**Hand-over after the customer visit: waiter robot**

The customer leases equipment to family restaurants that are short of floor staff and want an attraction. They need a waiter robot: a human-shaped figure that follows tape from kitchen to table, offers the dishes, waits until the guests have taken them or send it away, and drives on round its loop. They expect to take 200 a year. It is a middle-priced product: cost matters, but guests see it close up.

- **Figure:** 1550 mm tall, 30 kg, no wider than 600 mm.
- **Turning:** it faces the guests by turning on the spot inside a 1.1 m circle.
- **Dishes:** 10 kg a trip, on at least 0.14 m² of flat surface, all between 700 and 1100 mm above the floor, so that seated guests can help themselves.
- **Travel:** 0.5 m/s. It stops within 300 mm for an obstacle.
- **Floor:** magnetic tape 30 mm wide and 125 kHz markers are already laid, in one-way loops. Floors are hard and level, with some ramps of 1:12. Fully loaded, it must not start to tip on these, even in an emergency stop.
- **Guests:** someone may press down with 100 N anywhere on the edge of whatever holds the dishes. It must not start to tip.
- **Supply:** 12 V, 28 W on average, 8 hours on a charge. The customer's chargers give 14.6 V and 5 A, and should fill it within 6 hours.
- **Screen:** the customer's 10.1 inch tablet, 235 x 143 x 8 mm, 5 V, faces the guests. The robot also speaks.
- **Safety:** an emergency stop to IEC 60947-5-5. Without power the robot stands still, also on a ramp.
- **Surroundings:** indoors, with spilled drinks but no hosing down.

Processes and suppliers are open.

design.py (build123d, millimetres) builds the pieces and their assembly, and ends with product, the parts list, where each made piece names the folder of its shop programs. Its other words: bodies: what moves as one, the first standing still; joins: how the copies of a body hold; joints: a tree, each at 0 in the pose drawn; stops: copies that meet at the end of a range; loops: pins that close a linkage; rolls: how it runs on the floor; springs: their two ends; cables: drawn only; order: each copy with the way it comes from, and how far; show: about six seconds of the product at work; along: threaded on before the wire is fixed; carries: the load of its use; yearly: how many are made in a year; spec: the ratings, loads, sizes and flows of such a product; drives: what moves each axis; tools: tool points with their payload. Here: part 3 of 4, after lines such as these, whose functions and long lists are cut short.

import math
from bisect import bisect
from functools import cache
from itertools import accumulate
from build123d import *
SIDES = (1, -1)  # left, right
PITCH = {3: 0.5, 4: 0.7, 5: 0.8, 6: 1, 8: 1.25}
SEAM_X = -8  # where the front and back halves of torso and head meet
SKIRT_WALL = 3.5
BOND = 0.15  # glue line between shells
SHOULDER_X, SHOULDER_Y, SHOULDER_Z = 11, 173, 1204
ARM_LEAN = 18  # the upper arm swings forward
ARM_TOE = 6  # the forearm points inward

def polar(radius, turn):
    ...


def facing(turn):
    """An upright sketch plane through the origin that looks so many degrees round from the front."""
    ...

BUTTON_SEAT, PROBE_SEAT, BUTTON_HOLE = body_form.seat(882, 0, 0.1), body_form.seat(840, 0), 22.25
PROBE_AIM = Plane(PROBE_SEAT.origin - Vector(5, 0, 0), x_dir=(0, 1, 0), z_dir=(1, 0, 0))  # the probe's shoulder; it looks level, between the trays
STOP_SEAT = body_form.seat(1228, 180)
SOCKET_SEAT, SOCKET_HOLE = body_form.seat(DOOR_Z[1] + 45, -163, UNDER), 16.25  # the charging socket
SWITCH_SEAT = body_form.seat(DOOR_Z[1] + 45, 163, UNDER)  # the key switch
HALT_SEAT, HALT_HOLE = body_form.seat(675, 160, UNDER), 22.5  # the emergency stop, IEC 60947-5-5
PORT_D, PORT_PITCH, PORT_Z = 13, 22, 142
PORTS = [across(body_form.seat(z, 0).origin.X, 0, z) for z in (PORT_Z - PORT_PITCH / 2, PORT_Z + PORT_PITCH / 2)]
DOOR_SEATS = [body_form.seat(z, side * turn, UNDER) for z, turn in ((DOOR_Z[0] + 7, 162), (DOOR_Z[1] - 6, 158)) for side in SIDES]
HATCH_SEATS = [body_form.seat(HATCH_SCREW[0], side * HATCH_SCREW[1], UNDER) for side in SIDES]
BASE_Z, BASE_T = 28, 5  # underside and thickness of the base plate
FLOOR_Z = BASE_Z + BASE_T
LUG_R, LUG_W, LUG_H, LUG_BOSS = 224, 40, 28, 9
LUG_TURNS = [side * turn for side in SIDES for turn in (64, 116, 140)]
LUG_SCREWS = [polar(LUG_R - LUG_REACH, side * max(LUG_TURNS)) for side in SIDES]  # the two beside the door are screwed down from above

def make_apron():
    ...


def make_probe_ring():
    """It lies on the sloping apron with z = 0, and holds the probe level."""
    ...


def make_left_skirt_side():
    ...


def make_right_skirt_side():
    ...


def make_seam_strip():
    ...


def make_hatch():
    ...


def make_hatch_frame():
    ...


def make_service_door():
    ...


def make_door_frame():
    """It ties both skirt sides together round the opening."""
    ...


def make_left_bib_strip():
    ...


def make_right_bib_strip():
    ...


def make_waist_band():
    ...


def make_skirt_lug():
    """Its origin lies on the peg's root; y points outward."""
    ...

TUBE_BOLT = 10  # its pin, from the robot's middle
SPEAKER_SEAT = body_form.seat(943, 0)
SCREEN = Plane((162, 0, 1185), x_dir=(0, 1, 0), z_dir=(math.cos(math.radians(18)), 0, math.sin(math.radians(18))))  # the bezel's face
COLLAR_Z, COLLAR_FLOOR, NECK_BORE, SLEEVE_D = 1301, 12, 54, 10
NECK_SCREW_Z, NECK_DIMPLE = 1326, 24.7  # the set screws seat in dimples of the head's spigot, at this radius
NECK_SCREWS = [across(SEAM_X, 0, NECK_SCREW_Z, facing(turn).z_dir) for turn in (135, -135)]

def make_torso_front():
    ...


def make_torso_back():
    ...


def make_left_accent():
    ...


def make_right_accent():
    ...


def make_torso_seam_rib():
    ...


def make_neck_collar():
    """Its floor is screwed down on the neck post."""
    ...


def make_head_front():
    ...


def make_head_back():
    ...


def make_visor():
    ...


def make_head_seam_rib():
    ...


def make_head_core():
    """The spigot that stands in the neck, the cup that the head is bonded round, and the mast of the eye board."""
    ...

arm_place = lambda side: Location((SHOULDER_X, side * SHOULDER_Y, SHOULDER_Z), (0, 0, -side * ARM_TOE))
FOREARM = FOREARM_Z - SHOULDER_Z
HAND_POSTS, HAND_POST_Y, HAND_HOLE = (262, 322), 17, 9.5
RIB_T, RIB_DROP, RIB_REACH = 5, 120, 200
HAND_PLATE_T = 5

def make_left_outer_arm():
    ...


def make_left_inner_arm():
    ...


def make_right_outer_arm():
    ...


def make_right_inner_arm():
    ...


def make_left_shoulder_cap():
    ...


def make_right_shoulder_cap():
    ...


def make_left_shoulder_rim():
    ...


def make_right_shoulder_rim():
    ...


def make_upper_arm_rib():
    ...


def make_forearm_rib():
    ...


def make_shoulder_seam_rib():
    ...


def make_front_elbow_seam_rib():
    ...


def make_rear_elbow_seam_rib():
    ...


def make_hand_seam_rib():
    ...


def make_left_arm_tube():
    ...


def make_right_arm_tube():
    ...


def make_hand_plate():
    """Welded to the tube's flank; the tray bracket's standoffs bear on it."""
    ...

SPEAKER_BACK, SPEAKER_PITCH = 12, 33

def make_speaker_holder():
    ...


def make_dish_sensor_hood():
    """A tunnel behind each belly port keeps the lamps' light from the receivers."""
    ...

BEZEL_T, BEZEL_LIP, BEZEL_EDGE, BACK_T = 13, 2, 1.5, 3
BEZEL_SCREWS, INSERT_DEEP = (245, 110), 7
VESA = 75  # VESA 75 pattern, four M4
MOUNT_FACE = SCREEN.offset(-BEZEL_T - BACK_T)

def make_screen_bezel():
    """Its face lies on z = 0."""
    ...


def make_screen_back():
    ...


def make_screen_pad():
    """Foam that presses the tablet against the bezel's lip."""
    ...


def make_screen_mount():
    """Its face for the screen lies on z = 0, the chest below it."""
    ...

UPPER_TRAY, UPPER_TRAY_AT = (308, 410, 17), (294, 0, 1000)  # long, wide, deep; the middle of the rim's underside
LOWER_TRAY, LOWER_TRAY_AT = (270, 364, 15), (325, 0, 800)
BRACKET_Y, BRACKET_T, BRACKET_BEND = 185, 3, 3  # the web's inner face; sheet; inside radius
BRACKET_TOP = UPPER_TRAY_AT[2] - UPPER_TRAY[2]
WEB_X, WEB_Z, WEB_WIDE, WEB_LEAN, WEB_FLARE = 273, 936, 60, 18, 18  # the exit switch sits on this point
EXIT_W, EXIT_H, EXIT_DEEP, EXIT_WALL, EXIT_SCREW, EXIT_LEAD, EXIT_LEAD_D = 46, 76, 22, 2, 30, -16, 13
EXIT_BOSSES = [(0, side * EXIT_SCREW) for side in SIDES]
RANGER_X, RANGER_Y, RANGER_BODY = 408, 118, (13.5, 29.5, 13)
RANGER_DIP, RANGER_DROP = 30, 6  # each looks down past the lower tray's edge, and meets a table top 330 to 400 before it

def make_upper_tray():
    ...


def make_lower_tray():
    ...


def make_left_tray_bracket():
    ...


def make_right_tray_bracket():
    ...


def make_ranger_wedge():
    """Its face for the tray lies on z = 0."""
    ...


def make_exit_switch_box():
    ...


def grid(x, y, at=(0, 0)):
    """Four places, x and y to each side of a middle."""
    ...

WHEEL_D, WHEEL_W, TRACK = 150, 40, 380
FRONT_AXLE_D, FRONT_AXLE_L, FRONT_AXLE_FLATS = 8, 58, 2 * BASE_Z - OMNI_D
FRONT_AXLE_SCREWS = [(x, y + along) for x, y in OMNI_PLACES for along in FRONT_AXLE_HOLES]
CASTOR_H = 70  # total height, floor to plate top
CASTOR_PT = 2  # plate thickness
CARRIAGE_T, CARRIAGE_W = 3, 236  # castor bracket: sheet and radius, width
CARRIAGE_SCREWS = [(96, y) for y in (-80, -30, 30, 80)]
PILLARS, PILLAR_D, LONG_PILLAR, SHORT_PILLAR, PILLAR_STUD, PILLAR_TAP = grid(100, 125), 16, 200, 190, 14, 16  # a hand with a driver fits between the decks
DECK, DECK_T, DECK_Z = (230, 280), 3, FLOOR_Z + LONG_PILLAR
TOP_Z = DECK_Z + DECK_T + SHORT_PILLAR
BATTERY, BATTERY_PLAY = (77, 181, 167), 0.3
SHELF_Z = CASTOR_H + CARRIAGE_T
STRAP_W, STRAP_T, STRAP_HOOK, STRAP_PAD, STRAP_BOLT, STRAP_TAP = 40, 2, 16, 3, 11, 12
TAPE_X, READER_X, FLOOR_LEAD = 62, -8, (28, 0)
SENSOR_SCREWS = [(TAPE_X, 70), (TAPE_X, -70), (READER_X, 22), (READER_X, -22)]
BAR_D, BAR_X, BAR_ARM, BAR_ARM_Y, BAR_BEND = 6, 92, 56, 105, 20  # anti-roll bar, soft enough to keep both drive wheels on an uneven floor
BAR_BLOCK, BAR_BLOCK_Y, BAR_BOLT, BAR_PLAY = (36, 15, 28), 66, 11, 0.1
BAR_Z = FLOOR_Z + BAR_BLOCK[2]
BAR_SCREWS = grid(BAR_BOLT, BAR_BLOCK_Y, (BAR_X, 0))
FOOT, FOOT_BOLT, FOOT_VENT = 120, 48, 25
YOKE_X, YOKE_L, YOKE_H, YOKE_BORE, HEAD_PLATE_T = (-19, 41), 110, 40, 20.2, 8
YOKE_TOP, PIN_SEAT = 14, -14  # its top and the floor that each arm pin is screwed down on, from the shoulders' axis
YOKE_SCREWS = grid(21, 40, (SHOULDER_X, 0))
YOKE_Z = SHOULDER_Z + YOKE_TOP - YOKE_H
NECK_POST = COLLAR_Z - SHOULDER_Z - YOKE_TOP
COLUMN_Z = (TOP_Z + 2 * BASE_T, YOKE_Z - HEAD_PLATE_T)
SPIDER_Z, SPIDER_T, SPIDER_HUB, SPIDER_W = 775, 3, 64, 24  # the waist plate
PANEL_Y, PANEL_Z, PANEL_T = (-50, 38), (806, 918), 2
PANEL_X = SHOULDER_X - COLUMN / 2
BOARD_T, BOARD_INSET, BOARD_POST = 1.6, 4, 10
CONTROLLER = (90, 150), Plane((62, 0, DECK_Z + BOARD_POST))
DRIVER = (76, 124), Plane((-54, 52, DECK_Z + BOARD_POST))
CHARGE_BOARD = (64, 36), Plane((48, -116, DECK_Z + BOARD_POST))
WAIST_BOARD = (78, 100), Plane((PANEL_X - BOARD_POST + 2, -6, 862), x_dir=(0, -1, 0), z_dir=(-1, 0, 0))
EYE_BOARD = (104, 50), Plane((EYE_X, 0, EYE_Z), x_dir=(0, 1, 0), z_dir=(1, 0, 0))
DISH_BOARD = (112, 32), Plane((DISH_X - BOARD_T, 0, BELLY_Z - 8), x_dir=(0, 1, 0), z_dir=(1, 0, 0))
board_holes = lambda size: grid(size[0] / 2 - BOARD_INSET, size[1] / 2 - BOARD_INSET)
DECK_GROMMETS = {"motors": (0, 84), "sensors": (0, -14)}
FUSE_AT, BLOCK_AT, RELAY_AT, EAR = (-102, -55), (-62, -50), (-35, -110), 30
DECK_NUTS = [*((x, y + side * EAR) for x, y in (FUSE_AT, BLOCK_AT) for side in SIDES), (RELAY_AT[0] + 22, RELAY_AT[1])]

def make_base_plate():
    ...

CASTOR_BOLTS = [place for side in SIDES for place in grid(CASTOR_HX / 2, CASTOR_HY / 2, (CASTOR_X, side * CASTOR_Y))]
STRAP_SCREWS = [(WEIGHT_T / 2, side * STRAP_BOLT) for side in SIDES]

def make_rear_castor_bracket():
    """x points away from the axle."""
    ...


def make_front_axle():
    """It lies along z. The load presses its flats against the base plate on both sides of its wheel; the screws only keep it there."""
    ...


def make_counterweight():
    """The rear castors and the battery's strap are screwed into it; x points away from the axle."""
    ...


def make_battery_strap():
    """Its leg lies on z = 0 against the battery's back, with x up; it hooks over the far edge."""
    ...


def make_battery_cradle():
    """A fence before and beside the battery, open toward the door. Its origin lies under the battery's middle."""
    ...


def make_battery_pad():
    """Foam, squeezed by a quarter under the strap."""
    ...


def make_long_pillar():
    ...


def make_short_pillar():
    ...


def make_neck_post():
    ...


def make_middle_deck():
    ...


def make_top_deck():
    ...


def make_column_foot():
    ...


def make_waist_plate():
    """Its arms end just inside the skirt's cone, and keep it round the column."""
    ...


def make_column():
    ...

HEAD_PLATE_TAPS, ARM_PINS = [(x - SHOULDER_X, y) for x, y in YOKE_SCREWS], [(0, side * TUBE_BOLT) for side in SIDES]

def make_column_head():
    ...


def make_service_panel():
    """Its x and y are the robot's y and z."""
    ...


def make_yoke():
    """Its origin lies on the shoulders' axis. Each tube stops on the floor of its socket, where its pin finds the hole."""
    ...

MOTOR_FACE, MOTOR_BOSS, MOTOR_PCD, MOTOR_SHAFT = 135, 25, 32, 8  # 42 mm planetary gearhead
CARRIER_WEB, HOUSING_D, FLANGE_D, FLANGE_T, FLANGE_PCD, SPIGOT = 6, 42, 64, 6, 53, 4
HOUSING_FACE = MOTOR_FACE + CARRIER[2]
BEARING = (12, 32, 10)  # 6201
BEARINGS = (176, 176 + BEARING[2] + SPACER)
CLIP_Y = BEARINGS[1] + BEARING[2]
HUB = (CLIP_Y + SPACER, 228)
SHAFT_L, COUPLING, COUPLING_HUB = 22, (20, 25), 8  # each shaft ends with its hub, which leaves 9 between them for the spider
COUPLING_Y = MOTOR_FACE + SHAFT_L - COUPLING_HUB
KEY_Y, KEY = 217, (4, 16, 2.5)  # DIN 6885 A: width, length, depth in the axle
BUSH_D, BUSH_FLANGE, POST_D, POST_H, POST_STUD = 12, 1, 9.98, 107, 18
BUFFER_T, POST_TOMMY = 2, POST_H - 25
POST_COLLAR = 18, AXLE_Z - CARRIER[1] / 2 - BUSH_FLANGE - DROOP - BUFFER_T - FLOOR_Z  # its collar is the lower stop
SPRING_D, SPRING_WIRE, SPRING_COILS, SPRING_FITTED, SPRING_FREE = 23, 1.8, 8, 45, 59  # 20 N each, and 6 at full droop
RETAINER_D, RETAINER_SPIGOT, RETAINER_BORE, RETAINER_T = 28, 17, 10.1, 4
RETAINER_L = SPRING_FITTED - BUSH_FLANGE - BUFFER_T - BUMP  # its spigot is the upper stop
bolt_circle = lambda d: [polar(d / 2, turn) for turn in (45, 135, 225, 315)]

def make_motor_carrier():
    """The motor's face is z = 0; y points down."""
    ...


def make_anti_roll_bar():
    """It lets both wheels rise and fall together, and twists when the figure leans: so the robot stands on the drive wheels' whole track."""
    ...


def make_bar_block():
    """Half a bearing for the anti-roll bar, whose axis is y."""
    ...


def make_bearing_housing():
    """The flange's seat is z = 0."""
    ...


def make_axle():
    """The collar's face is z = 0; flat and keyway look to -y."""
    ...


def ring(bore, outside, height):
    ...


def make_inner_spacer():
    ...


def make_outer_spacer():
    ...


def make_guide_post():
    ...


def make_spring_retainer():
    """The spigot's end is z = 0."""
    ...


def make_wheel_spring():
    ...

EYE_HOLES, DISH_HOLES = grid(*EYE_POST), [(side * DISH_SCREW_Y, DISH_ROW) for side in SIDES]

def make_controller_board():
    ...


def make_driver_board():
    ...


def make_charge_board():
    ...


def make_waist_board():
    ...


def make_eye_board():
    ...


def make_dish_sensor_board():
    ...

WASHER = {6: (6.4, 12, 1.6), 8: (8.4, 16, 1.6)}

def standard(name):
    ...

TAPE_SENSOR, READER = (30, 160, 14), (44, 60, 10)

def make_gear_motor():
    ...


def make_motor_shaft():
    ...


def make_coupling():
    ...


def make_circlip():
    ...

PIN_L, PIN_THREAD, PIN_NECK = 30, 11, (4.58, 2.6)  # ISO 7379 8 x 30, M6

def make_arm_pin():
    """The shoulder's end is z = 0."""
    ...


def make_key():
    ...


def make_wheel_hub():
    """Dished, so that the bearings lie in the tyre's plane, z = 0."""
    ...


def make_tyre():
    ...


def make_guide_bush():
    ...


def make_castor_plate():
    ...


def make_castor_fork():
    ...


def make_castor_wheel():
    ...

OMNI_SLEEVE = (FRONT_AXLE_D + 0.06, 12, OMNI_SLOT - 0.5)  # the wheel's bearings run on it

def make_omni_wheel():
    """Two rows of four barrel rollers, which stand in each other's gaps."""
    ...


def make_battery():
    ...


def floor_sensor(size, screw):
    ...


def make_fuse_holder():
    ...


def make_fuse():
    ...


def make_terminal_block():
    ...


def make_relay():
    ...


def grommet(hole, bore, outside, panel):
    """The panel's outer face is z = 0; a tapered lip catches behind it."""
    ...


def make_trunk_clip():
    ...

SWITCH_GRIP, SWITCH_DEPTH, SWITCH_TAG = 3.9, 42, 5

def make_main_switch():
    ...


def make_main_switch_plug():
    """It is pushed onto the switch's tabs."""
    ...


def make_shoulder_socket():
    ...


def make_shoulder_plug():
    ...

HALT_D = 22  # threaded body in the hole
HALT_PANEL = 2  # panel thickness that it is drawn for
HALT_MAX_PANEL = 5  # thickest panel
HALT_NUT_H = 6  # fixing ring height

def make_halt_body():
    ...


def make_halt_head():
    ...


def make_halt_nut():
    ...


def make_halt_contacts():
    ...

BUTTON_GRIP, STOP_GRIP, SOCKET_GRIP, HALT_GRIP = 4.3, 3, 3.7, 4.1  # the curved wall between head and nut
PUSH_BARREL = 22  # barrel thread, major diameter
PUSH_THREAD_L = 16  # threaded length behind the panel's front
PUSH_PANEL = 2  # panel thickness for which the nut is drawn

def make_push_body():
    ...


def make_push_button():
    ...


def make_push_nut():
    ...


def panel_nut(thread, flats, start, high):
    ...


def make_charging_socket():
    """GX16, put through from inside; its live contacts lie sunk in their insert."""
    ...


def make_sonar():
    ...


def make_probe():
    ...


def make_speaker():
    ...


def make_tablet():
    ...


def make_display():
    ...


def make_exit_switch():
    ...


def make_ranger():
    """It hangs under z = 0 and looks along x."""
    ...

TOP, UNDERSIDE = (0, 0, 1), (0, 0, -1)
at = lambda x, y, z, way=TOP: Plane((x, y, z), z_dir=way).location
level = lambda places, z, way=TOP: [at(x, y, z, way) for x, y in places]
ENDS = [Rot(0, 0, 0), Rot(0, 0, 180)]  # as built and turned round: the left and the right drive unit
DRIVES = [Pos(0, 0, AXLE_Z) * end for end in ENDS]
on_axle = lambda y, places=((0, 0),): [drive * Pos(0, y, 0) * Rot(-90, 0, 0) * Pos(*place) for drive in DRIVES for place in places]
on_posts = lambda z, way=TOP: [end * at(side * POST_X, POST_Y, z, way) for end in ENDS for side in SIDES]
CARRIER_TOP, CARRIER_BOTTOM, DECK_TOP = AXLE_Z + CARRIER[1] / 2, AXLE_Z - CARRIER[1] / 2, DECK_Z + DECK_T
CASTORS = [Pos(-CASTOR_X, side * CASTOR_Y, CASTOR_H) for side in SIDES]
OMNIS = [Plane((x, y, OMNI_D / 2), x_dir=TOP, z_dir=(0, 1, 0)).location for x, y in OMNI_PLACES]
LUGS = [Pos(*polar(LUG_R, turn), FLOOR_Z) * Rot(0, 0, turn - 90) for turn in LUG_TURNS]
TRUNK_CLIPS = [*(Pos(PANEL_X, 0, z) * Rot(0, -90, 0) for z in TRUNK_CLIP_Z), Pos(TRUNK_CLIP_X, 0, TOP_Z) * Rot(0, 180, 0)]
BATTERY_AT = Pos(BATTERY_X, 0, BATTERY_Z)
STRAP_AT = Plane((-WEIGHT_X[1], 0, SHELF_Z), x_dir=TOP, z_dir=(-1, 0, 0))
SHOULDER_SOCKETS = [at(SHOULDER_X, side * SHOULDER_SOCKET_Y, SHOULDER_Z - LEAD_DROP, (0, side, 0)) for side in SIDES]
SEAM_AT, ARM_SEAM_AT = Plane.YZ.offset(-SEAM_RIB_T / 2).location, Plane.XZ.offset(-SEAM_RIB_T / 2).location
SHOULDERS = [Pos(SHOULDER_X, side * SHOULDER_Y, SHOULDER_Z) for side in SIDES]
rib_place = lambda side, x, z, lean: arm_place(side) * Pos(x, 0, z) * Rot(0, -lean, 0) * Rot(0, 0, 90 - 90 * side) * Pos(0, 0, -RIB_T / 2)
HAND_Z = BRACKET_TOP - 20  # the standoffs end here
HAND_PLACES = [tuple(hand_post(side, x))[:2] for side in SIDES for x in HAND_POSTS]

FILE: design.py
EXITS = [Plane((WEB_X, side * (BRACKET_Y + BRACKET_T), WEB_Z), x_dir=(-side * math.cos(math.radians(WEB_LEAN)), 0, -side * math.sin(math.radians(WEB_LEAN))), z_dir=(0, side, 0)) for side in SIDES]
WEDGES = [Pos(RANGER_X, side * RANGER_Y, BRACKET_TOP) for side in SIDES]
RANGERS = [wedge * Pos(0, 0, -RANGER_DROP) * Rot(0, RANGER_DIP, 0) for wedge in WEDGES]
SONAR = Plane((PORTS[0].origin.X, 0, PORT_Z), x_dir=(0, 1, 0), z_dir=(1, 0, 0))
SPEAKER = SPEAKER_SEAT.offset(-SPEAKER_BACK)
BOARDS = (CONTROLLER, DRIVER, WAIST_BOARD, CHARGE_BOARD)
FLIP = Rot(180, 0, 0)
on = lambda plane, places, z=0: [plane.location * Pos(x, y, z) for x, y in places]

# name: its standard, and the place of each copy. Screws in metal that have no lock nut are set with medium threadlocker.
HARDWARE = {
    "Bracket screw": ("ISO4762 M5x8", [ENDS[1] * place for place in level(CARRIAGE_SCREWS, BASE_Z - CARRIAGE_T, UNDERSIDE)]),
    "Castor screw": ("ISO7380 M6x12", [ENDS[1] * place for place in level(CASTOR_BOLTS, CASTOR_H - CASTOR_PT, UNDERSIDE)]),
    "Front axle screw": ("ISO4762 M3x12", level(FRONT_AXLE_SCREWS, BASE_Z - FRONT_AXLE_FLATS, UNDERSIDE)),
    "Bar screw": ("ISO4762 M5x60", level(BAR_SCREWS, BAR_Z + BAR_BLOCK[2])),
    "Sensor screw": ("ISO4762 M4x12", level(SENSOR_SCREWS, BASE_Z - 7, UNDERSIDE)),
    "Post washer": ("ISO7089 M8", on_posts(BASE_Z, UNDERSIDE)),
    "Post nut": ("ISO7040 M8", on_posts(BASE_Z - WASHER[8][2], UNDERSIDE)),
    "Retainer screw": ("ISO4762 M5x20", on_posts(CARRIER_TOP + SPRING_FITTED + RETAINER_T)),
    "Motor screw": ("ISO4762 M4x12", on_axle(MOTOR_FACE + CARRIER_WEB, bolt_circle(MOTOR_PCD))),
    "Housing screw": ("ISO4762 M4x16", on_axle(HOUSING_FACE + FLANGE_T, bolt_circle(FLANGE_PCD))),
    "Coupling screw": ("ISO4026 M4x6", [drive * Pos(0, COUPLING_Y + y, MOTOR_SHAFT / 2 + 5) for drive in DRIVES for y in (4, COUPLING[1] - 4)]),
    "Wheel screw": ("ISO4762 M4x12", on_axle(HUB[1] + 1.5)),  # set with threadlocker; the key takes the torque
    "Battery screw": ("ISO4762 M5x12", on(STRAP_AT, STRAP_SCREWS, STRAP_T)),
    "Pillar screw": ("ISO4762 M6x16", [*level(PILLARS, BASE_Z, UNDERSIDE), *level(PILLARS, TOP_Z + BASE_T)]),
    "Collar screw": ("ISO4762 M6x25", [at(SEAM_X, 0, COLLAR_Z + COLLAR_FLOOR + WASHER[6][2])]),
    "Neck washer": ("ISO7089 M6", [at(SEAM_X, 0, COLLAR_Z + COLLAR_FLOOR)]),
    "Deck nut": ("CLINCH M4", level(DECK_NUTS, DECK_Z, UNDERSIDE)),
    "Deck screw": ("ISO4762 M4x10", level(DECK_NUTS, DECK_TOP + 3)),
    "Board standoff": ("STANDOFF M3x10", [place for board in BOARDS for place in on(board[1], board_holes(board[0]), -BOARD_POST)]),
    "Board screw": ("ISO4762 M3x6", [place for board in BOARDS for place in on(board[1], board_holes(board[0]), BOARD_T)]),
    "Foot nut": ("CLINCH M6", level(grid(FOOT_BOLT, FOOT_BOLT, (SHOULDER_X, 0)), TOP_Z, UNDERSIDE)),
    "Foot screw": ("ISO4762 M6x16", level(grid(FOOT_BOLT, FOOT_BOLT, (SHOULDER_X, 0)), COLUMN_Z[0])),

    "Yoke screw": ("ISO4762 M6x50", level(YOKE_SCREWS, YOKE_Z + YOKE_H)),
    "Lug screw": ("ISO7380 M5x16", level(LUG_SCREWS, FLOOR_Z + LUG_BOSS)),
    "Hatch insert": ("INSERT M4x6", [seat.offset(-SKIRT_WALL - 0.3).location for seat in HATCH_SEATS]),
    "Hatch screw": ("ISO7380 M4x10", [seat.location for seat in HATCH_SEATS]),
    "Door insert": ("INSERT M4x6", [seat.offset(-SKIRT_WALL - BOND).location for seat in DOOR_SEATS]),
    "Door screw": ("ISO7380 M4x10", [seat.location for seat in DOOR_SEATS]),
    "Neck insert": ("INSERT M4x6", [plane.offset(NECK_BORE / 2 + 6).location for plane in NECK_SCREWS]),
    "Neck screw": ("ISO4026 M4x10", [plane.offset(NECK_DIMPLE + 10).location for plane in NECK_SCREWS]),
    "Speaker screw": ("TAPPING 2.9x9.5", [place * FLIP for place in on(SPEAKER, grid(SPEAKER_PITCH / 2, SPEAKER_PITCH / 2), -2)]),
    "Dish board screw": ("TAPPING 2.9x9.5", [place * FLIP for place in on(DISH_BOARD[1], DISH_HOLES)]),
    "Eye board screw": ("TAPPING 2.9x9.5", on(EYE_BOARD[1], EYE_HOLES, BOARD_T)),
    "Mount insert": ("INSERT M4x6", on(MOUNT_FACE, grid(VESA / 2, VESA / 2))),
    "Mount screw": ("ISO7380 M4x8", on(MOUNT_FACE, grid(VESA / 2, VESA / 2), BACK_T)),
    "Bezel insert": ("INSERT M3x4", [place * FLIP for place in on(MOUNT_FACE, grid(BEZEL_SCREWS[0] / 2, BEZEL_SCREWS[1] / 2), BACK_T)]),
    "Bezel screw": ("ISO7380 M3x8", [place * FLIP for place in on(MOUNT_FACE, grid(BEZEL_SCREWS[0] / 2, BEZEL_SCREWS[1] / 2))]),
    "Hand standoff": ("STANDOFF M5x20", level(HAND_PLACES, BRACKET_TOP, UNDERSIDE)),
    "Hand screw": ("ISO4762 M5x16", level(HAND_PLACES, HAND_Z - HAND_PLATE_T, UNDERSIDE)),
    "Box insert": ("INSERT M3x4", [place * FLIP for plane in EXITS for place in on(plane, EXIT_BOSSES)]),
    "Box screw": ("ISO7380 M3x8", [place * FLIP for plane in EXITS for place in on(plane, EXIT_BOSSES, -BRACKET_T)]),
}
places = lambda name: HARDWARE[name][1]
hardware = lambda name: standard(HARDWARE[name][0])
PLACED = Location()  # shells are built where they stand

if __name__ == "__main__":
    assembly = Compound(children=[
        Pos(0, 0, BASE_Z) * make_base_plate(),  # Base plate-1
        *[place * make_front_axle() for place in OMNIS],  # Front axle
        *[place * make_omni_wheel() for place in OMNIS],  # Omni wheel
        *[place * Pos(0, 0, -OMNI_SLEEVE[2] / 2) * ring(*OMNI_SLEEVE) for place in OMNIS],  # Omni wheel sleeve
        ENDS[1] * make_rear_castor_bracket(),  # Rear castor bracket-1
        ENDS[1] * Pos(0, 0, SHELF_Z) * make_counterweight(),  # Counterweight-1
        *[place * make_castor_plate() for place in CASTORS],  # Castor plate
        *[place * make_castor_fork() for place in CASTORS],  # Castor fork
        *[place * make_castor_wheel() for place in CASTORS],  # Castor wheel
        Pos(TAPE_X, 0, BASE_Z - TAPE_SENSOR[2]) * floor_sensor(TAPE_SENSOR, SENSOR_SCREWS[0][1]),  # Tape sensor-1
        Pos(READER_X, 0, BASE_Z - READER[2]) * floor_sensor(READER, SENSOR_SCREWS[2][1]),  # Marker reader-1
        Pos(*FLOOR_LEAD, FLOOR_Z) * grommet(16, 12, 21, BASE_T),  # Floor grommet-1
        *[place * make_guide_post() for place in on_posts(FLOOR_Z)],  # Guide post
        *[place * ring(10.5, 18, BUFFER_T) for place in [*on_posts(FLOOR_Z + POST_COLLAR[1]), *on_posts(CARRIER_TOP + BUSH_FLANGE)]],  # Buffer
        *[place * make_wheel_spring() for place in on_posts(CARRIER_TOP)],  # Wheel spring
        *[place * make_spring_retainer() for place in on_posts(CARRIER_TOP + SPRING_FITTED - RETAINER_L)],  # Spring retainer
        *[place * make_motor_carrier() for place in on_axle(MOTOR_FACE)],  # Motor carrier
        *[place * make_guide_bush() for place in [*on_posts(CARRIER_BOTTOM, UNDERSIDE), *on_posts(CARRIER_TOP)]],  # Guide bush
        *[place * make_gear_motor() for place in on_axle(MOTOR_FACE)],  # Gear motor
        *[place * make_motor_shaft() for place in on_axle(MOTOR_FACE)],  # Motor shaft
        *[place * make_coupling() for place in on_axle(COUPLING_Y)],  # Coupling
        *[place * make_axle() for place in on_axle(BEARINGS[0])],  # Axle
        *[place * make_bearing_housing() for place in on_axle(HOUSING_FACE)],  # Bearing housing
        *[place * ring(BEARING[0], 18.4, BEARING[2]) for y in BEARINGS for place in on_axle(y)],  # Bearing inner ring
        *[place * ring(18.5, BEARING[1], BEARING[2]) for y in BEARINGS for place in on_axle(y)],  # Bearing outer ring
        *[place * make_inner_spacer() for y in BEARINGS for place in on_axle(y + BEARING[2])],  # Inner spacer
        *[place * make_outer_spacer() for place in on_axle(BEARINGS[0] + BEARING[2])],  # Outer spacer
        *[place * make_circlip() for place in on_axle(CLIP_Y)],  # Circlip
        *[drive * Pos(0, KEY_Y, BEARING[0] / 2 - KEY[2]) * Rot(0, 0, 90) * make_key() for drive in DRIVES],  # Key
        *[place * make_wheel_hub() for place in on_axle(TRACK / 2)],  # Wheel hub
        *[place * make_tyre() for place in on_axle(TRACK / 2)],  # Tyre
        *[place * ring(4.3, 20, 1.5) for place in on_axle(HUB[1])],  # Wheel washer
        Pos(BAR_X, 0, BAR_Z) * make_anti_roll_bar(),  # Anti-roll bar-1
        *[Pos(BAR_X, side * BAR_BLOCK_Y, BAR_Z) * turn * make_bar_block() for turn in (PLACED, FLIP) for side in SIDES],  # Bar block
        BATTERY_AT * make_battery_cradle(),  # Battery cradle-1
        BATTERY_AT * make_battery(),  # Battery-1
        BATTERY_AT * Pos(0, 0, BATTERY[2] - 1) * make_battery_pad(),  # Battery pad-1
        STRAP_AT.location * make_battery_strap(),  # Battery strap-1
        *[place * make_long_pillar() for place in level(PILLARS, FLOOR_Z)],  # Long pillar
        Pos(0, 0, DECK_Z) * make_middle_deck(),  # Middle deck-1
        *[place * grommet(20, 15, 25, DECK_T) for place in level(DECK_GROMMETS.values(), DECK_TOP)],  # Deck grommet
        CONTROLLER[1].location * make_controller_board(),  # Controller board-1
        DRIVER[1].location * make_driver_board(),  # Driver board-1
        CHARGE_BOARD[1].location * make_charge_board(),  # Charge board-1
        Pos(*FUSE_AT, DECK_TOP) * make_fuse_holder(),  # Fuse holder-1
        Pos(*FUSE_AT, DECK_TOP) * make_fuse(),  # Fuse-1
        Pos(*BLOCK_AT, DECK_TOP) * make_terminal_block(),  # Terminal block-1
        Pos(*RELAY_AT, DECK_TOP) * make_relay(),  # Relay-1
        *[place * make_short_pillar() for place in level(PILLARS, DECK_TOP)],  # Short pillar
        Pos(0, 0, TOP_Z) * make_top_deck(),  # Top deck-1
        Pos(SHOULDER_X, 0, COLUMN_Z[0] - BASE_T) * make_column_foot(),  # Column foot-1
        Pos(SHOULDER_X, 0, COLUMN_Z[0]) * make_column(),  # Column-1
        Pos(SHOULDER_X, 0, COLUMN_Z[1]) * make_column_head(),  # Column head-1
        Pos(SHOULDER_X, 0, SPIDER_Z) * make_waist_plate(),  # Waist plate-1
        *[place * make_trunk_clip() for place in TRUNK_CLIPS],  # Trunk clip
        Plane.YZ.offset(PANEL_X - PANEL_T).location * make_service_panel(),  # Service panel-1
        WAIST_BOARD[1].location * make_waist_board(),  # Waist board-1
        Pos(SHOULDER_X, 0, SHOULDER_Z) * make_yoke(),  # Yoke-1
        *[Pos(SHOULDER_X, side * TUBE_BOLT, SHOULDER_Z + PIN_SEAT) * make_arm_pin() for side in SIDES],  # Arm pin
        Pos(SEAM_X, 0, YOKE_Z + YOKE_H) * make_neck_post(),  # Neck post-1
        PLACED * make_apron(),  # Apron-1
        PLACED * make_left_skirt_side(),  # Left skirt side-1
        PLACED * make_right_skirt_side(),  # Right skirt side-1
        PLACED * make_seam_strip(),  # Seam strip-1
        *[place * make_skirt_lug() for place in LUGS],  # Skirt lug
        PLACED * make_hatch_frame(),  # Hatch frame-1
        PLACED * make_hatch(),  # Hatch-1
        PLACED * make_door_frame(),  # Door frame-1
        PLACED * make_service_door(),  # Service door-1
        PLACED * make_left_bib_strip(),  # Left bib strip-1
        PLACED * make_right_bib_strip(),  # Right bib strip-1
        PLACED * make_waist_band(),  # Waist band-1
        BUTTON_SEAT.location * make_push_body(),  # Start button body-1
        BUTTON_SEAT.location * make_push_button(),  # Start button-1
        BUTTON_SEAT.offset(PUSH_PANEL - BUTTON_GRIP).location * make_push_nut(),  # Start button nut-1
        PROBE_SEAT.location * make_probe_ring(),  # Probe ring-1
        PROBE_AIM.location * make_probe(),  # Probe-1
        SONAR.location * make_sonar(),  # Sonar-1
        SOCKET_SEAT.location * make_charging_socket(),  # Charging socket-1
        SOCKET_SEAT.location * panel_nut(16, 18, 0, 2),  # Charging socket nut-1
        SWITCH_SEAT.location * make_main_switch(),  # Main switch-1
        SWITCH_SEAT.location * panel_nut(22, 25, -SWITCH_GRIP - 3, 3),  # Main switch nut-1
        SWITCH_SEAT.location * make_main_switch_plug(),  # Main switch plug-1
        HALT_SEAT.location * make_halt_body(),  # Emergency stop body-1
        HALT_SEAT.location * make_halt_head(),  # Emergency stop head-1
        HALT_SEAT.offset(HALT_PANEL - HALT_GRIP).location * make_halt_nut(),  # Emergency stop nut-1
        HALT_SEAT.location * make_halt_contacts(),  # Emergency stop contacts-1
        PLACED * make_torso_front(),  # Torso front-1
        PLACED * make_torso_back(),  # Torso back-1
        *[Pos(SEAM_X, 0, 0) * end * SEAM_AT * make_torso_seam_rib() for end in ENDS],  # Torso seam rib
        *[place * make_shoulder_socket() for place in SHOULDER_SOCKETS],  # Shoulder socket
        *[place * make_shoulder_plug() for place in SHOULDER_SOCKETS],  # Shoulder plug
        PLACED * make_left_accent(),  # Left accent-1
        PLACED * make_right_accent(),  # Right accent-1
        PLACED * make_neck_collar(),  # Neck collar-1
        Pos(SEAM_X, 0, COLLAR_Z) * ring(6.4, SLEEVE_D, COLLAR_FLOOR),  # Neck sleeve-1
        SPEAKER.location * make_speaker_holder(),  # Speaker holder-1
        SPEAKER.location * make_speaker(),  # Speaker-1
        PLACED * make_dish_sensor_hood(),  # Dish sensor hood-1
        DISH_BOARD[1].location * make_dish_sensor_board(),  # Dish sensor board-1
        STOP_SEAT.location * make_push_body(),  # Stop button body-1
        STOP_SEAT.location * make_push_button(),  # Stop button-1
        STOP_SEAT.offset(PUSH_PANEL - STOP_GRIP).location * make_push_nut(),  # Stop button nut-1
        MOUNT_FACE.location * make_screen_mount(),  # Screen mount-1
        MOUNT_FACE.location * make_screen_back(),  # Screen back-1
        MOUNT_FACE.offset(BACK_T).location * make_screen_pad(),  # Screen pad-1
        SCREEN.offset(-BEZEL_LIP).location * make_tablet(),  # Tablet-1
        SCREEN.offset(-BEZEL_LIP).location * make_display(),  # Tablet display-1
        SCREEN.location * make_screen_bezel(),  # Screen bezel-1
        PLACED * make_head_core(),  # Head core-1
        EYE_BOARD[1].location * make_eye_board(),  # Eye board-1
        PLACED * make_head_front(),  # Head front-1
        PLACED * make_head_back(),  # Head back-1
        Pos(SEAM_X, 0, 0) * SEAM_AT * make_head_seam_rib(),  # Head seam rib-1
        PLACED * make_visor(),  # Visor-1
        SHOULDERS[0] * make_left_arm_tube(),  # Left arm tube-1
        SHOULDERS[1] * make_right_arm_tube(),  # Right arm tube-1
        *[arm_place(side) * Pos(sum(HAND_POSTS) / 2, side * HAND_POST_Y, HAND_Z - HAND_PLATE_T - SHOULDER_Z) * make_hand_plate() for side in SIDES],  # Hand plate
        *[rib_place(side, RIB_DROP * math.tan(math.radians(ARM_LEAN)), -RIB_DROP, ARM_LEAN) * make_upper_arm_rib() for side in SIDES],  # Upper arm rib
        *[rib_place(side, RIB_REACH, FOREARM, 90) * make_forearm_rib() for side in SIDES],  # Forearm rib
        *[arm_place(side) * ARM_SEAM_AT * make_shoulder_seam_rib() for side in SIDES],  # Shoulder seam rib
        *[arm_place(side) * ARM_SEAM_AT * make_front_elbow_seam_rib() for side in SIDES],  # Front elbow seam rib
        *[arm_place(side) * ARM_SEAM_AT * make_rear_elbow_seam_rib() for side in SIDES],  # Rear elbow seam rib
        *[arm_place(side) * ARM_SEAM_AT * make_hand_seam_rib() for side in SIDES],  # Hand seam rib
        arm_place(1) * make_left_outer_arm(),  # Left outer arm-1
        arm_place(1) * make_left_inner_arm(),  # Left inner arm-1
        arm_place(-1) * make_right_outer_arm(),  # Right outer arm-1
        arm_place(-1) * make_right_inner_arm(),  # Right inner arm-1
        arm_place(1) * make_left_shoulder_cap(),  # Left shoulder cap-1
        arm_place(-1) * make_right_shoulder_cap(),  # Right shoulder cap-1
        arm_place(1) * make_left_shoulder_rim(),  # Left shoulder rim-1
        arm_place(-1) * make_right_shoulder_rim(),  # Right shoulder rim-1
        PLACED * make_left_tray_bracket(),  # Left tray bracket-1
        PLACED * make_right_tray_bracket(),  # Right tray bracket-1
        Pos(*UPPER_TRAY_AT) * make_upper_tray(),  # Upper tray-1
        Pos(*LOWER_TRAY_AT) * make_lower_tray(),  # Lower tray-1
        *[plane.location * make_exit_switch_box() for plane in EXITS],  # Exit switch box
        *[plane.location * Pos(0, EXIT_LEAD, -BRACKET_T) * FLIP * grommet(EXIT_LEAD_D, 10, 17, BRACKET_T + EXIT_WALL) for plane in EXITS],  # Bracket grommet
        *[plane.offset(EXIT_DEEP).location * make_exit_switch() for plane in EXITS],  # Exit switch
        *[plane.location * Pos(0, 8, EXIT_DEEP + 2.5) * ring(19, 24, 0.5) for plane in EXITS],  # Exit switch lamp
        *[place * make_ranger_wedge() for place in WEDGES],  # Ranger wedge
        *[place * make_ranger() for place in RANGERS],  # Ranger
        *[place * hardware("Bracket screw") for place in places("Bracket screw")],  # Bracket screw
        *[place * hardware("Castor screw") for place in places("Castor screw")],  # Castor screw
        *[place * hardware("Front axle screw") for place in places("Front axle screw")],  # Front axle screw
        *[place * hardware("Bar screw") for place in places("Bar screw")],  # Bar screw
        *[place * hardware("Sensor screw") for place in places("Sensor screw")],  # Sensor screw
        *[place * hardware("Post washer") for place in places("Post washer")],  # Post washer
        *[place * hardware("Post nut") for place in places("Post nut")],  # Post nut
        *[place * hardware("Retainer screw") for place in places("Retainer screw")],  # Retainer screw
        *[place * hardware("Motor screw") for place in places("Motor screw")],  # Motor screw
        *[place * hardware("Housing screw") for place in places("Housing screw")],  # Housing screw
        *[place * hardware("Coupling screw") for place in places("Coupling screw")],  # Coupling screw
        *[place * hardware("Wheel screw") for place in places("Wheel screw")],  # Wheel screw
        *[place * hardware("Battery screw") for place in places("Battery screw")],  # Battery screw
        *[place * hardware("Pillar screw") for place in places("Pillar screw")],  # Pillar screw
        *[place * hardware("Collar screw") for place in places("Collar screw")],  # Collar screw
        *[place * hardware("Neck washer") for place in places("Neck washer")],  # Neck washer
        *[place * hardware("Deck nut") for place in places("Deck nut")],  # Deck nut
        *[place * hardware("Deck screw") for place in places("Deck screw")],  # Deck screw
        *[place * hardware("Board standoff") for place in places("Board standoff")],  # Board standoff
        *[place * hardware("Board screw") for place in places("Board screw")],  # Board screw
        *[place * hardware("Foot nut") for place in places("Foot nut")],  # Foot nut
        *[place * hardware("Foot screw") for place in places("Foot screw")],  # Foot screw
        *[place * hardware("Yoke screw") for place in places("Yoke screw")],  # Yoke screw
        *[place * hardware("Lug screw") for place in places("Lug screw")],  # Lug screw
        *[place * hardware("Hatch insert") for place in places("Hatch insert")],  # Hatch insert
        *[place * hardware("Hatch screw") for place in places("Hatch screw")],  # Hatch screw
        *[place * hardware("Door insert") for place in places("Door insert")],  # Door insert
        *[place * hardware("Door screw") for place in places("Door screw")],  # Door screw
        *[place * hardware("Neck insert") for place in places("Neck insert")],  # Neck insert
        *[place * hardware("Neck screw") for place in places("Neck screw")],  # Neck screw
        *[place * hardware("Speaker screw") for place in places("Speaker screw")],  # Speaker screw
        *[place * hardware("Dish board screw") for place in places("Dish board screw")],  # Dish board screw
        *[place * hardware("Eye board screw") for place in places("Eye board screw")],  # Eye board screw
        *[place * hardware("Mount insert") for place in places("Mount insert")],  # Mount insert
        *[place * hardware("Mount screw") for place in places("Mount screw")],  # Mount screw
        *[place * hardware("Bezel insert") for place in places("Bezel insert")],  # Bezel insert
        *[place * hardware("Bezel screw") for place in places("Bezel screw")],  # Bezel screw
        *[place * hardware("Hand standoff") for place in places("Hand standoff")],  # Hand standoff
        *[place * hardware("Hand screw") for place in places("Hand screw")],  # Hand screw
        *[place * hardware("Box insert") for place in places("Box insert")],  # Box insert
        *[place * hardware("Box screw") for place in places("Box screw")],  # Box screw
    ])


# ---------------------------------------------------------------- the product
WHITE, BLUE, BLACK = "#f4f4f2 paint", "#0b3fc4 paint", "black plastic"
STEEL, ALUMINIUM = "mild steel S235", "aluminium 6061-T6"
ARM_SEAMS = [f"{name} seam rib" for name in ("Shoulder", "Front elbow", "Rear elbow", "Hand")]
MADE = {
    ("ABS", WHITE): ["Left skirt side", "Right skirt side", "Torso front", "Torso back", "Left outer arm", "Left inner arm", "Right outer arm", "Right inner arm", "Screen bezel", "Head front", "Head back",
                     "Service door"],
    ("ABS", BLUE): ["Apron"],
    ("resin", BLUE): ["Waist band", "Left accent", "Right accent", "Left shoulder cap", "Right shoulder cap"],
    ("ABS", "#f4f4f2 plastic"): ["Seam strip", "Skirt lug", "Neck collar", "Screen mount", "Screen back", "Upper arm rib", "Forearm rib", "Upper tray", "Lower tray", "Exit switch box",
                                 "Door frame", "Torso seam rib", "Head seam rib", *ARM_SEAMS, "Battery cradle"],
    ("ABS", BLACK): ["Speaker holder", "Dish sensor hood", "Head core", "Ranger wedge"],
    ("resin", BLACK): ["Probe ring"],
    ("acetal (POM)", BLACK): ["Bar block"],
    ("resin", WHITE): ["Hatch", "Left shoulder rim", "Right shoulder rim"],
    ("resin", "#08080c clear"): ["Visor"],
    ("resin", "#f4f4f2 plastic"): ["Hatch frame", "Left bib strip", "Right bib strip"],
    ("foam", "black foam"): ["Battery pad", "Screen pad"],
    (ALUMINIUM, "aluminium"): ["Base plate", "Middle deck", "Top deck", "Long pillar", "Short pillar", "Neck post", "Yoke", "Motor carrier", "Bearing housing", "Spring retainer", "Inner spacer", "Outer spacer"],
    (STEEL, "zinc steel"): ["Rear castor bracket", "Counterweight", "Battery strap"],
    (STEEL, "dark grey paint"): ["Column foot", "Column", "Column head", "Waist plate", "Service panel", "Hand plate"],
    ("structural steel S355", "dark grey paint"): ["Left arm tube", "Right arm tube"],
    (STEEL, WHITE): ["Left tray bracket", "Right tray bracket"],
    ("steel C45", "blackened steel"): ["Guide post", "Axle", "Front axle", "Anti-roll bar"],
    ("spring steel", "blackened steel"): ["Wheel spring"],
    ("FR4", "green plastic"): ["Controller board", "Driver board", "Charge board", "Waist board", "Dish sensor board"],
    ("FR4", BLACK): ["Eye board"],
}
thread = lambda male, d, pitch, start, end: {"male": male, "d": d, "pitch": pitch, "from": start, "to": end}
axial = lambda male, d, pitch, start, end: [thread(male, d, pitch, (0, 0, start), (0, 0, end))]
MOTOR = "planetary gear motor 42 mm, 12 V 35 W, 40:1, 75 rpm, Hall encoder, spring-applied brake 0.04 N m, 12 V 2.5 W"
CASTOR = "swivel castor, top plate 60 x 60, 50 x 20 rubber, 40 kg"
OMNI = "omni wheel 50 x 27, two rows of polyurethane rollers, ball bearings on a sleeve of bore 8, 30 kg"
WHEEL = "drive wheel 150 x 40, polyurethane on a dished aluminium hub, keyed bore 12"
BUTTON = "panel push button 22 mm, momentary, flush, 5 A, lit 12 V"
STOP = "panel push button 22 mm, latching, flush, red, normally closed, 5 A"
KEY_SWITCH = "key switch, 22 mm barrel, one pole, 25 A, with its keyed plug"
HALT = "emergency stop button 22 mm, 40 mm head, twist release, 2 NC"
SHOULDER_PLUG = "M8 snap-in connector, 6 poles, keyed, panel socket and plug"
SOCKET = "circular panel socket GX16, 2 female contacts, 7 A"
FUSE = "blade fuse holder with screw terminals and 20 A fuse"
TABLET_UNIT = "touch tablet 10.1 inch, open frame, 5 V 8 W"
EXIT = "touch exit switch 46 x 76, lit, 5 V"
# name: what is bought, material, finish, grams, threads
BOUGHT = {
    "Castor plate": (CASTOR, "zinc steel", "zinc steel", 86), "Castor fork": (CASTOR, "zinc steel", "zinc steel", 93), "Castor wheel": (CASTOR, "rubber", "grey rubber", 33),
    "Omni wheel": (OMNI, "PA6", "dark grey plastic", 45), "Omni wheel sleeve": (OMNI, "steel", "zinc steel", 14),
    "Gear motor": (MOTOR, "steel", "zinc steel", 820, [thread(False, 4, PITCH[4], (x, y, 0), (x, y, -8)) for x, y in bolt_circle(MOTOR_PCD)]), "Motor shaft": (MOTOR, "steel", "bright steel", 12),
    "Coupling": ("jaw coupling 20 x 25, bores 8 and 8, 5 N m", "aluminium", "aluminium", 18, [thread(False, 4, PITCH[4], (0, -COUPLING[0] / 2, z), (0, -MOTOR_SHAFT / 2, z)) for z in (4, COUPLING[1] - 4)]),
    "Wheel hub": (WHEEL, "aluminium", "aluminium", 290), "Tyre": (WHEEL, "polyurethane rubber", "dark grey rubber", 280),
    "Wheel washer": ("penny washer M4, 20 x 1.5", "mild steel", "zinc steel", 3.5),
    "Neck sleeve": ("steel spacer sleeve 6.4 x 10 x 12", "mild steel", "zinc steel", 4.4),
    "Arm pin": ("shoulder screw 8 x 30, M6, ISO 7379, 12.9", "alloy steel 12.9", "blackened steel", 19, axial(True, 6, PITCH[6], -PIN_NECK[1], -PIN_THREAD)),
    "Key": ("parallel key DIN6885 A 4 x 4 x 16, steel C45", "steel C45", "bright steel", 1.9),
    "Circlip": ("bore circlip DIN 472 32 x 1.2, groove 33.7 x 1.3", "spring steel", "blackened spring steel", 2.3),
    "Guide bush": ("flanged plain bush 10 x 12 x 10, flange 18, plastic", "filled pa6 with solid lubricant", "dark grey plastic", 0.7),
    "Buffer": ("rubber washer 10.5 x 18 x 2", "rubber", "black rubber", 0.5),
    "Battery": ("lithium battery pack 12 V 20 Ah, with protection circuit, thermistor and XT60 socket", "ABS", "#1c4f9c plastic", 2600),
    "Tape sensor": ("magnetic guide sensor, 16 points, 12 V", "ABS", BLACK, 120), "Marker reader": ("RFID floor marker reader 125 kHz, shielded for mounting on metal, 12 V", "ABS", BLACK, 40),
    "Fuse holder": (FUSE, "PA6", BLACK, 20), "Fuse": (FUSE, "PC", "yellow plastic", 2),
    "Terminal block": ("distribution terminal block, 3 poles of 4 screws, 30 A", "PA6", BLACK, 55), "Relay": ("automotive relay 12 V 40 A with coil diode", "PA6", BLACK, 35),
    "Main switch": (KEY_SWITCH, "zinc", "nickel", 45, axial(True, 22, 1, 0, -14)), "Main switch nut": (KEY_SWITCH, "zinc", "nickel", 4, axial(False, 22, 1, -SWITCH_GRIP, -SWITCH_GRIP - 3)),
    "Main switch plug": (KEY_SWITCH, "PA6", BLACK, 4), "Shoulder socket": (SHOULDER_PLUG, "PA6", BLACK, 2), "Shoulder plug": (SHOULDER_PLUG, "PA6", BLACK, 3),
    "Emergency stop body": (HALT, "PA6", "yellow plastic", 14, axial(True, HALT_D, 1.5, -0.5, -HALT_MAX_PANEL - HALT_NUT_H - 2)), "Emergency stop head": (HALT, "PA6", "red plastic", 14),

    "Emergency stop nut": (HALT, "PA6", BLACK, 4, axial(False, HALT_D, 1.5, -HALT_PANEL, -HALT_PANEL - HALT_NUT_H)), "Emergency stop contacts": (HALT, "PA6", BLACK, 28),
    "Floor grommet": ("rubber push-in cable bush, hole 16, bore 12, panel 5", "rubber", "black rubber", 2), "Deck grommet": ("rubber push-in cable bush, hole 20, bore 15, panel 3", "rubber", "black rubber", 2),
    "Trunk clip": ("flat cable clip for a ribbon 40 wide, self-adhesive, with a snap lid", "PA6", "grey plastic", 4),
    "Bracket grommet": ("rubber push-in cable bush, hole 13, bore 10, panel 5", "rubber", "black rubber", 0.9),
    **{f"{name} button body": (unit, "stainless steel 304", "stainless steel", 28.8, axial(True, PUSH_BARREL, 1, 0, -PUSH_THREAD_L)) for name, unit in (("Start", BUTTON), ("Stop", STOP))},
    **{f"{name} button nut": (unit, "nickel brass", "nickel", 5, axial(False, PUSH_BARREL, 1, -PUSH_PANEL, -PUSH_PANEL - 3)) for name, unit in (("Start", BUTTON), ("Stop", STOP))},
    "Start button": (BUTTON, "stainless steel 304", "stainless steel", 4.8), "Stop button": (STOP, "stainless steel 304", "red paint", 4.8),
    "Charging socket": (SOCKET, "zinc", "nickel", 10, axial(True, 16, 1, -SOCKET_GRIP, 8)), "Charging socket nut": (SOCKET, "zinc", "nickel", 1, axial(False, 16, 1, 0, 2)),
    "Sonar": ("ultrasonic ranger 40 kHz, two closed transducers, 5 V", "ABS", BLACK, 14), "Probe": ("ultrasonic probe 14 mm, 200 kHz, 14 degree beam, with built-in driver, 5 V", "ABS", "#14203c plastic", 15),
    "Ranger": ("infrared ranger 10 to 150 cm on a flat foot, 5 V", "ABS", BLACK, 4), "Speaker": ("loudspeaker 40 mm, 4 ohm 3 W", "steel", "blackened steel", 35),
    "Tablet": (TABLET_UNIT, "ABS", BLACK, 420), "Tablet display": (TABLET_UNIT, "acrylic", "#5cb8ee paint", 60),
    "Exit switch": (EXIT, "ABS", BLACK, 35), "Exit switch lamp": (EXIT, "PC", "#6a4cff plastic", 0.1),
}
pieces = {name: {"folder": name.lower().replace(" ", "_").replace("-", "_"), "material": material, "finish": finish} for (material, finish), names in MADE.items() for name in names}
pieces |= {name: dict(zip(("bought", "material", "finish", "grams", "threads"), entry)) for name, entry in BOUGHT.items()}
pieces |= {name: {"bought": entry[0]} for name, entry in HARDWARE.items()}
pieces |= {f"Bearing {part} ring": {"bought": "BEARING 6201"} for part in ("inner", "outer")}
pieces["Circlip"]["flexible"] = True
for name in ("Head front", "Head back"):
    pieces[name]["inside"] = "black paint"
pieces["Long pillar"]["threads"] = axial(False, 6, PITCH[6], LONG_PILLAR, LONG_PILLAR - PILLAR_TAP) + axial(False, 6, PITCH[6], 0, PILLAR_TAP)
for name, length in (("Short pillar", SHORT_PILLAR), ("Neck post", NECK_POST)):
    pieces[name]["threads"] = axial(True, 6, PITCH[6], -2, -PILLAR_STUD) + axial(False, 6, PITCH[6], length, length - PILLAR_TAP)
pieces["Yoke"]["threads"] = [thread(False, 6, PITCH[6], (SEAM_X - SHOULDER_X, 0, YOKE_TOP), (SEAM_X - SHOULDER_X, 0, YOKE_TOP - PILLAR_TAP)),
                             *(thread(False, 6, PITCH[6], (x, y, PIN_SEAT), (x, y, YOKE_TOP - YOKE_H)) for x, y in ARM_PINS)]


def copies(name, *numbers):
    return [f"{name}-{n}" for n in numbers or range(1, len(places(name)) + 1)]


def put(names, way=TOP, travel=40):
    return {"put": [name if name[-1].isdigit() or name[0] == "@" else f"{name}-1" for name in ([names] if isinstance(names, str) else names)], "from": tuple(way), "travel": travel}


def fit(name, *numbers, travel=25, back=False):
    """Hardware goes in along its own axis: a step for each direction."""
    steps = {}
    for copy in copies(name, *numbers):
        way = Plane(places(name)[int(copy.split("-")[1]) - 1]).z_dir * (-1 if back else 1)
        steps.setdefault(tuple(round(v, 4) for v in way), []).append(copy)
    return [put(names, way, travel) for way, names in steps.items()]


def group(name, first, *steps):
    return {"group": name, "steps": [{"put": put(first)["put"]}, *steps]}


def drive_steps(n):
    """Drive unit 1 is the left one."""
    out, inward, one = (0, 3 - 2 * n, 0), (0, 2 * n - 3, 0), lambda name, more=0: f"{name}-{n + more}"
    bearing = lambda more: put([one("Bearing inner ring", more), one("Bearing outer ring", more)], out, 60)
    four = range(4 * n - 3, 4 * n + 1)
    return [group(f"axle {n}", one("Axle"), put(one("Coupling"), inward), *fit("Coupling screw", 2 * n), bearing(0), put([one("Inner spacer"), one("Outer spacer")], out, 50), bearing(2),
                  put(one("Bearing housing"), inward, 70), put(one("Circlip"), out)),
            group(f"drive {n}", one("Motor carrier"), put(copies("Guide bush", 2 * n - 1, 2 * n), UNDERSIDE), put(copies("Guide bush", 2 * n + 3, 2 * n + 4)),
                  put([one("Gear motor"), one("Motor shaft")], inward), *fit("Motor screw", *four, travel=40), put(f"@axle {n}", out), *fit("Housing screw", *four, travel=50),
                  *fit("Coupling screw", 2 * n - 1), put(one("Inner spacer", 2), out), put(one("Key")), put([one("Wheel hub"), one("Tyre")], out, 70), put(one("Wheel washer"), out), *fit("Wheel screw", n))]


def arm_steps(side, hand, n):
    """The arm's leads are laid in with their plugs on before the inner half closes it. The pin goes straight down the neck on a magnetic key."""
    toed = lambda *way: tuple(Vector(way[0], side * way[1], way[2]).rotate(Axis.Z, -side * ARM_TOE))
    return [group(f"{hand} shell", f"{hand} outer arm", put([f"{name}-{n}" for name in ARM_SEAMS], toed(0, -1, 0), 20)),
            group(f"{hand} arm", f"{hand} arm tube", put(f"Hand plate-{n}", toed(0, 1, 0)), put([f"Upper arm rib-{n}", f"Forearm rib-{n}"], toed(0, 1, 0), 50), put(f"@{hand} shell", toed(0, 1, 0), 60),
                  {"put": [f"{hand} inner arm-1"], "path": [toed(0, -12, 0), (0, -side * 200, 0)]}, {"put": [f"{hand} shoulder cap-1"], "path": [toed(-6, -19, 19), (0, -side * 200, 0)]}),
            put(f"Shoulder plug-{n}", (0, side, 0)), put(f"@{hand} arm", (0, side, 0), 250), put(f"Arm pin-{n}", travel=180)]


def bracket_steps(side, hand, n):
    two = (2 * n - 1, 2 * n)
    return [group(f"box {n}", f"Exit switch box-{n}", *fit("Box insert", *two), put([f"Exit switch-{n}", f"Exit switch lamp-{n}"], (0, side, 0))),
            group(f"{hand} bracket", f"{hand} tray bracket", *fit("Hand standoff", *two, back=True), put(f"@box {n}", (0, side, 0)), *fit("Box screw", *two), put(f"Bracket grommet-{n}", (0, -side, 0)))]


def front_wheel_steps(n):
    return [group(f"front wheel {n}", f"Front axle-{n}", put([f"Omni wheel-{n}", f"Omni wheel sleeve-{n}"], (0, 1, 0), 50)),
            put(f"@front wheel {n}", UNDERSIDE), *fit("Front axle screw", 2 * n - 1, 2 * n)]


def undercarriage_steps():
    """The front axles and the castor bracket go in from below."""
    past_axle = lambda side, *numbers: {"put": copies("Castor screw", *numbers), "path": [(0, 0, -14), (0, side * 4, 0), (0, 0, -70)]}
    return [*(step for n in ALL_FOUR for step in front_wheel_steps(n)),
            group("castors", "Rear castor bracket", put("Counterweight"), *(put([f"Castor {part}-{n}" for part in ("plate", "fork", "wheel")], UNDERSIDE) for n in (1, 2)),
                  past_axle(-1, 1, 2, 5, 6), past_axle(1, 3, 4, 7, 8), put("Battery cradle")),
            put("@castors", UNDERSIDE, 110), *fit("Bracket screw")]


FORE, AFT, ALL_FOUR = (1, 0, 0), (-1, 0, 0), (1, 2, 3, 4)
DECK_POSTS, PANEL_POSTS = (*range(1, 9), *range(13, 17)), range(9, 13)
# It is built on a stand; the post nuts are tightened with the drives in place. The lugs are bonded in a jig that sets them from the waist's edge.
# The service door opens on battery, fuse, relay, plugs, boards and the column's foot, and the hatch on the waist board.
# The drives are reached with the robot on the floor, all through that door: the battery slides out; trunk, sonar, emergency stop, key switch and
# charging socket are unplugged, and the trunk is taken from its clip under the deck; four foot screws and two lug screws come out upward.
# Two people then lift the figure (15 kg) by its hem, and stand it on that: the torso settles on the skirt's edge and carries the column.
order = [
    {"put": ["Base plate-1"]}, put("Floor grommet"), put(["Tape sensor", "Marker reader"], UNDERSIDE), *fit("Sensor screw"),
    put(copies("Guide post", *ALL_FOUR)), *fit("Post washer"), *fit("Post nut"), put(copies("Buffer", *ALL_FOUR), travel=110), put(copies("Bar block", 1, 2)), *drive_steps(1), *drive_steps(2),
    group("drives", "Anti-roll bar", put("@drive 1", (0, 1, 0), 200), put("@drive 2", (0, -1, 0), 200)), put("@drives", travel=150), put(copies("Bar block", 3, 4)), *fit("Bar screw", travel=70),
    put(copies("Buffer", 5, 6, 7, 8), travel=50), put(copies("Wheel spring", *ALL_FOUR), travel=50), put(copies("Spring retainer", *ALL_FOUR), travel=50), *fit("Retainer screw"),
    put(copies("Long pillar", *ALL_FOUR)), *fit("Pillar screw", *ALL_FOUR),
    *undercarriage_steps(),
    group("deck", "Middle deck", *fit("Deck nut"), *fit("Board standoff", *DECK_POSTS, back=True), put(copies("Deck grommet", 1, 2)),
          put(["Controller board", "Driver board", "Charge board", "Terminal block", "Relay"]), put(["Fuse holder", "Fuse"]), *fit("Board screw", *DECK_POSTS), *fit("Deck screw")),
    put("@deck"), put(copies("Short pillar", *ALL_FOUR)),
    group("column", "Column", put("Waist plate", travel=420), put("Column foot", UNDERSIDE), put("Column head"), put("Service panel", AFT), *fit("Board standoff", *PANEL_POSTS, back=True),
          put(copies("Trunk clip", 1, 2), AFT), put("Waist board", AFT), *fit("Board screw", *PANEL_POSTS)),
    group("top deck", "Top deck", *fit("Foot nut"), put("Trunk clip-3", UNDERSIDE)), put("@top deck"), *fit("Pillar screw", 5, 6, 7, 8),
    put("@column"), *fit("Foot screw"), put("Yoke"), *fit("Yoke screw", travel=60), put("Neck post"),
    group("apron", "Apron", put(["Start button body", "Start button"], BUTTON_SEAT.z_dir, 50), put("Start button nut", -BUTTON_SEAT.z_dir), put("Probe ring", PROBE_SEAT.z_dir),
          put(["Probe", "Sonar"], AFT), put(["Left bib strip", "Right bib strip"], AFT)),
    group("hatch frame", "Hatch frame", *fit("Hatch insert")), group("door frame", "Door frame", *fit("Door insert")),
    group("skirt", "Right skirt side", put("Left skirt side", (0, 1, 0)), put("Seam strip", FORE), put("@hatch frame", FORE), put("@door frame", FORE),
          put("Charging socket", -SOCKET_SEAT.z_dir), put("Charging socket nut", SOCKET_SEAT.z_dir), put("Main switch", SWITCH_SEAT.z_dir, 60), put("Main switch nut", -SWITCH_SEAT.z_dir, 50),
          put(["Emergency stop body", "Emergency stop head"], HALT_SEAT.z_dir), put("Emergency stop nut", -HALT_SEAT.z_dir), put("Emergency stop contacts", -HALT_SEAT.z_dir),
          *(put(f"Skirt lug-{n}", (*polar(-1, turn), 0)) for n, turn in enumerate(LUG_TURNS, 1)), put("@apron", FORE, 150), put("Waist band", (-0.4, 0, 1), 250)),
    put("@skirt", travel=1320), *({"put": [f"Lug screw-{n}"], "path": [(0, 0, 100), (0, -side * 70, 0), (-150, 0, 0)]} for n, side in enumerate(SIDES, 1)),
    {"put": ["Main switch plug-1"], "path": [tuple(SWITCH_SEAT.z_dir * -12), (0, 0, -90), (-150, 0, 0)]},
    put("Battery", AFT, 150), group("strap", "Battery strap", {"put": ["Battery pad-1"], "path": [(0, 0, -30), (100, 0, 0)]}), {"put": ["@strap"], "path": [(0, 0, 20), (-150, 0, 0)]},
    *fit("Battery screw", travel=60), put("Service door", AFT), *fit("Door screw"),
    group("collar", "Neck collar", *fit("Neck insert")),
    group("mount", "Screen mount", *fit("Mount insert")),
    group("bezel", "Screen bezel", *fit("Bezel insert"), put(["Tablet", "Tablet display"], -SCREEN.z_dir)),
    group("back", "Torso back", put(["Stop button body", "Stop button"], STOP_SEAT.z_dir, 50), put("Stop button nut", -STOP_SEAT.z_dir), put(copies("Torso seam rib", 1, 2), FORE)),
    group("torso", "Torso front", put("Shoulder socket-1", (0, 1, 0)), put("Shoulder socket-2", (0, -1, 0)),
          put("Left accent", facing(55).z_dir), put("Right accent", facing(-55).z_dir), put("Speaker holder", -SPEAKER.z_dir), put("Speaker", -SPEAKER.z_dir), *fit("Speaker screw"),
          put("Dish sensor hood", AFT), put("Dish sensor board", AFT), *fit("Dish board screw"), put("@mount", SCREEN.z_dir), put("Screen back", SCREEN.z_dir), *fit("Mount screw"), put("Screen pad", SCREEN.z_dir),
          put("@bezel", SCREEN.z_dir), *fit("Bezel screw", travel=12), put("@collar", AFT, 60), put("@back", AFT, 60),
          put("Left shoulder rim", (0, 1, 0)), put("Right shoulder rim", (0, -1, 0))),
    put("@torso", travel=430), put("Neck sleeve", travel=60), *fit("Neck washer", travel=60), *fit("Collar screw", travel=70), *arm_steps(1, "Left", 1), *arm_steps(-1, "Right", 2),
    group("face", "Head front", put("Visor", FORE)), group("skull", "Head back", put("Head seam rib", FORE)),
    group("head", "Head core", put("Eye board", FORE), *fit("Eye board screw"), put("@skull", AFT, 80), put("@face", FORE, 80)), put("@head", travel=50), *fit("Neck screw"),
    put("Hatch", AFT), *fit("Hatch screw"), *bracket_steps(1, "Left", 1), *bracket_steps(-1, "Right", 2),
    {"put": ["@Left bracket"], "path": [(0, 0, 22), (0, 90, 0)]}, {"put": ["@Right bracket"], "path": [(0, 0, 22), (0, -90, 0)]}, *fit("Hand screw", travel=40),
    {"put": ["Lower tray-1"], "path": [(0, 0, 20), (300, 0, 0)]}, {"put": ["Upper tray-1"], "path": [(0, 0, 10), (300, 0, 0)]},
    put(copies("Ranger wedge", 1, 2), UNDERSIDE), put(copies("Ranger", 1, 2), UNDERSIDE),
]


def joined(kind, host, *guests):
    return [[*put([host, guest])["put"], kind] for guest in guests]


def each(kind, hosts, guests):
    """The guests are shared out evenly among the hosts."""
    return [join for k, guest in enumerate(guests) for join in joined(kind, hosts[k * len(hosts) // len(guests)], guest)]


pair, BRACKETS = lambda name, more=0: copies(name, 1 + more, 2 + more), ["Left tray bracket", "Right tray bracket"]
joins = [
    # MIG fillet welds
    *joined("weld", "Column", "Column foot", "Column head", "Waist plate", "Service panel"), *each("weld", ["Left arm tube", "Right arm tube"], pair("Hand plate")),
    *joined("press", "Middle deck", *copies("Deck nut")),
    *each("press", ["Middle deck", "Middle deck", "Service panel", "Middle deck"], copies("Board standoff")), *joined("press", "Top deck", *copies("Foot nut")), *each("press", BRACKETS, copies("Hand standoff")),
    *joined("press", "Neck collar", *copies("Neck insert")), *joined("press", "Door frame", *copies("Door insert")),
    *joined("press", "Screen mount", *copies("Mount insert")), *joined("press", "Screen bezel", *copies("Bezel insert")), *each("press", pair("Exit switch box"), copies("Box insert")),
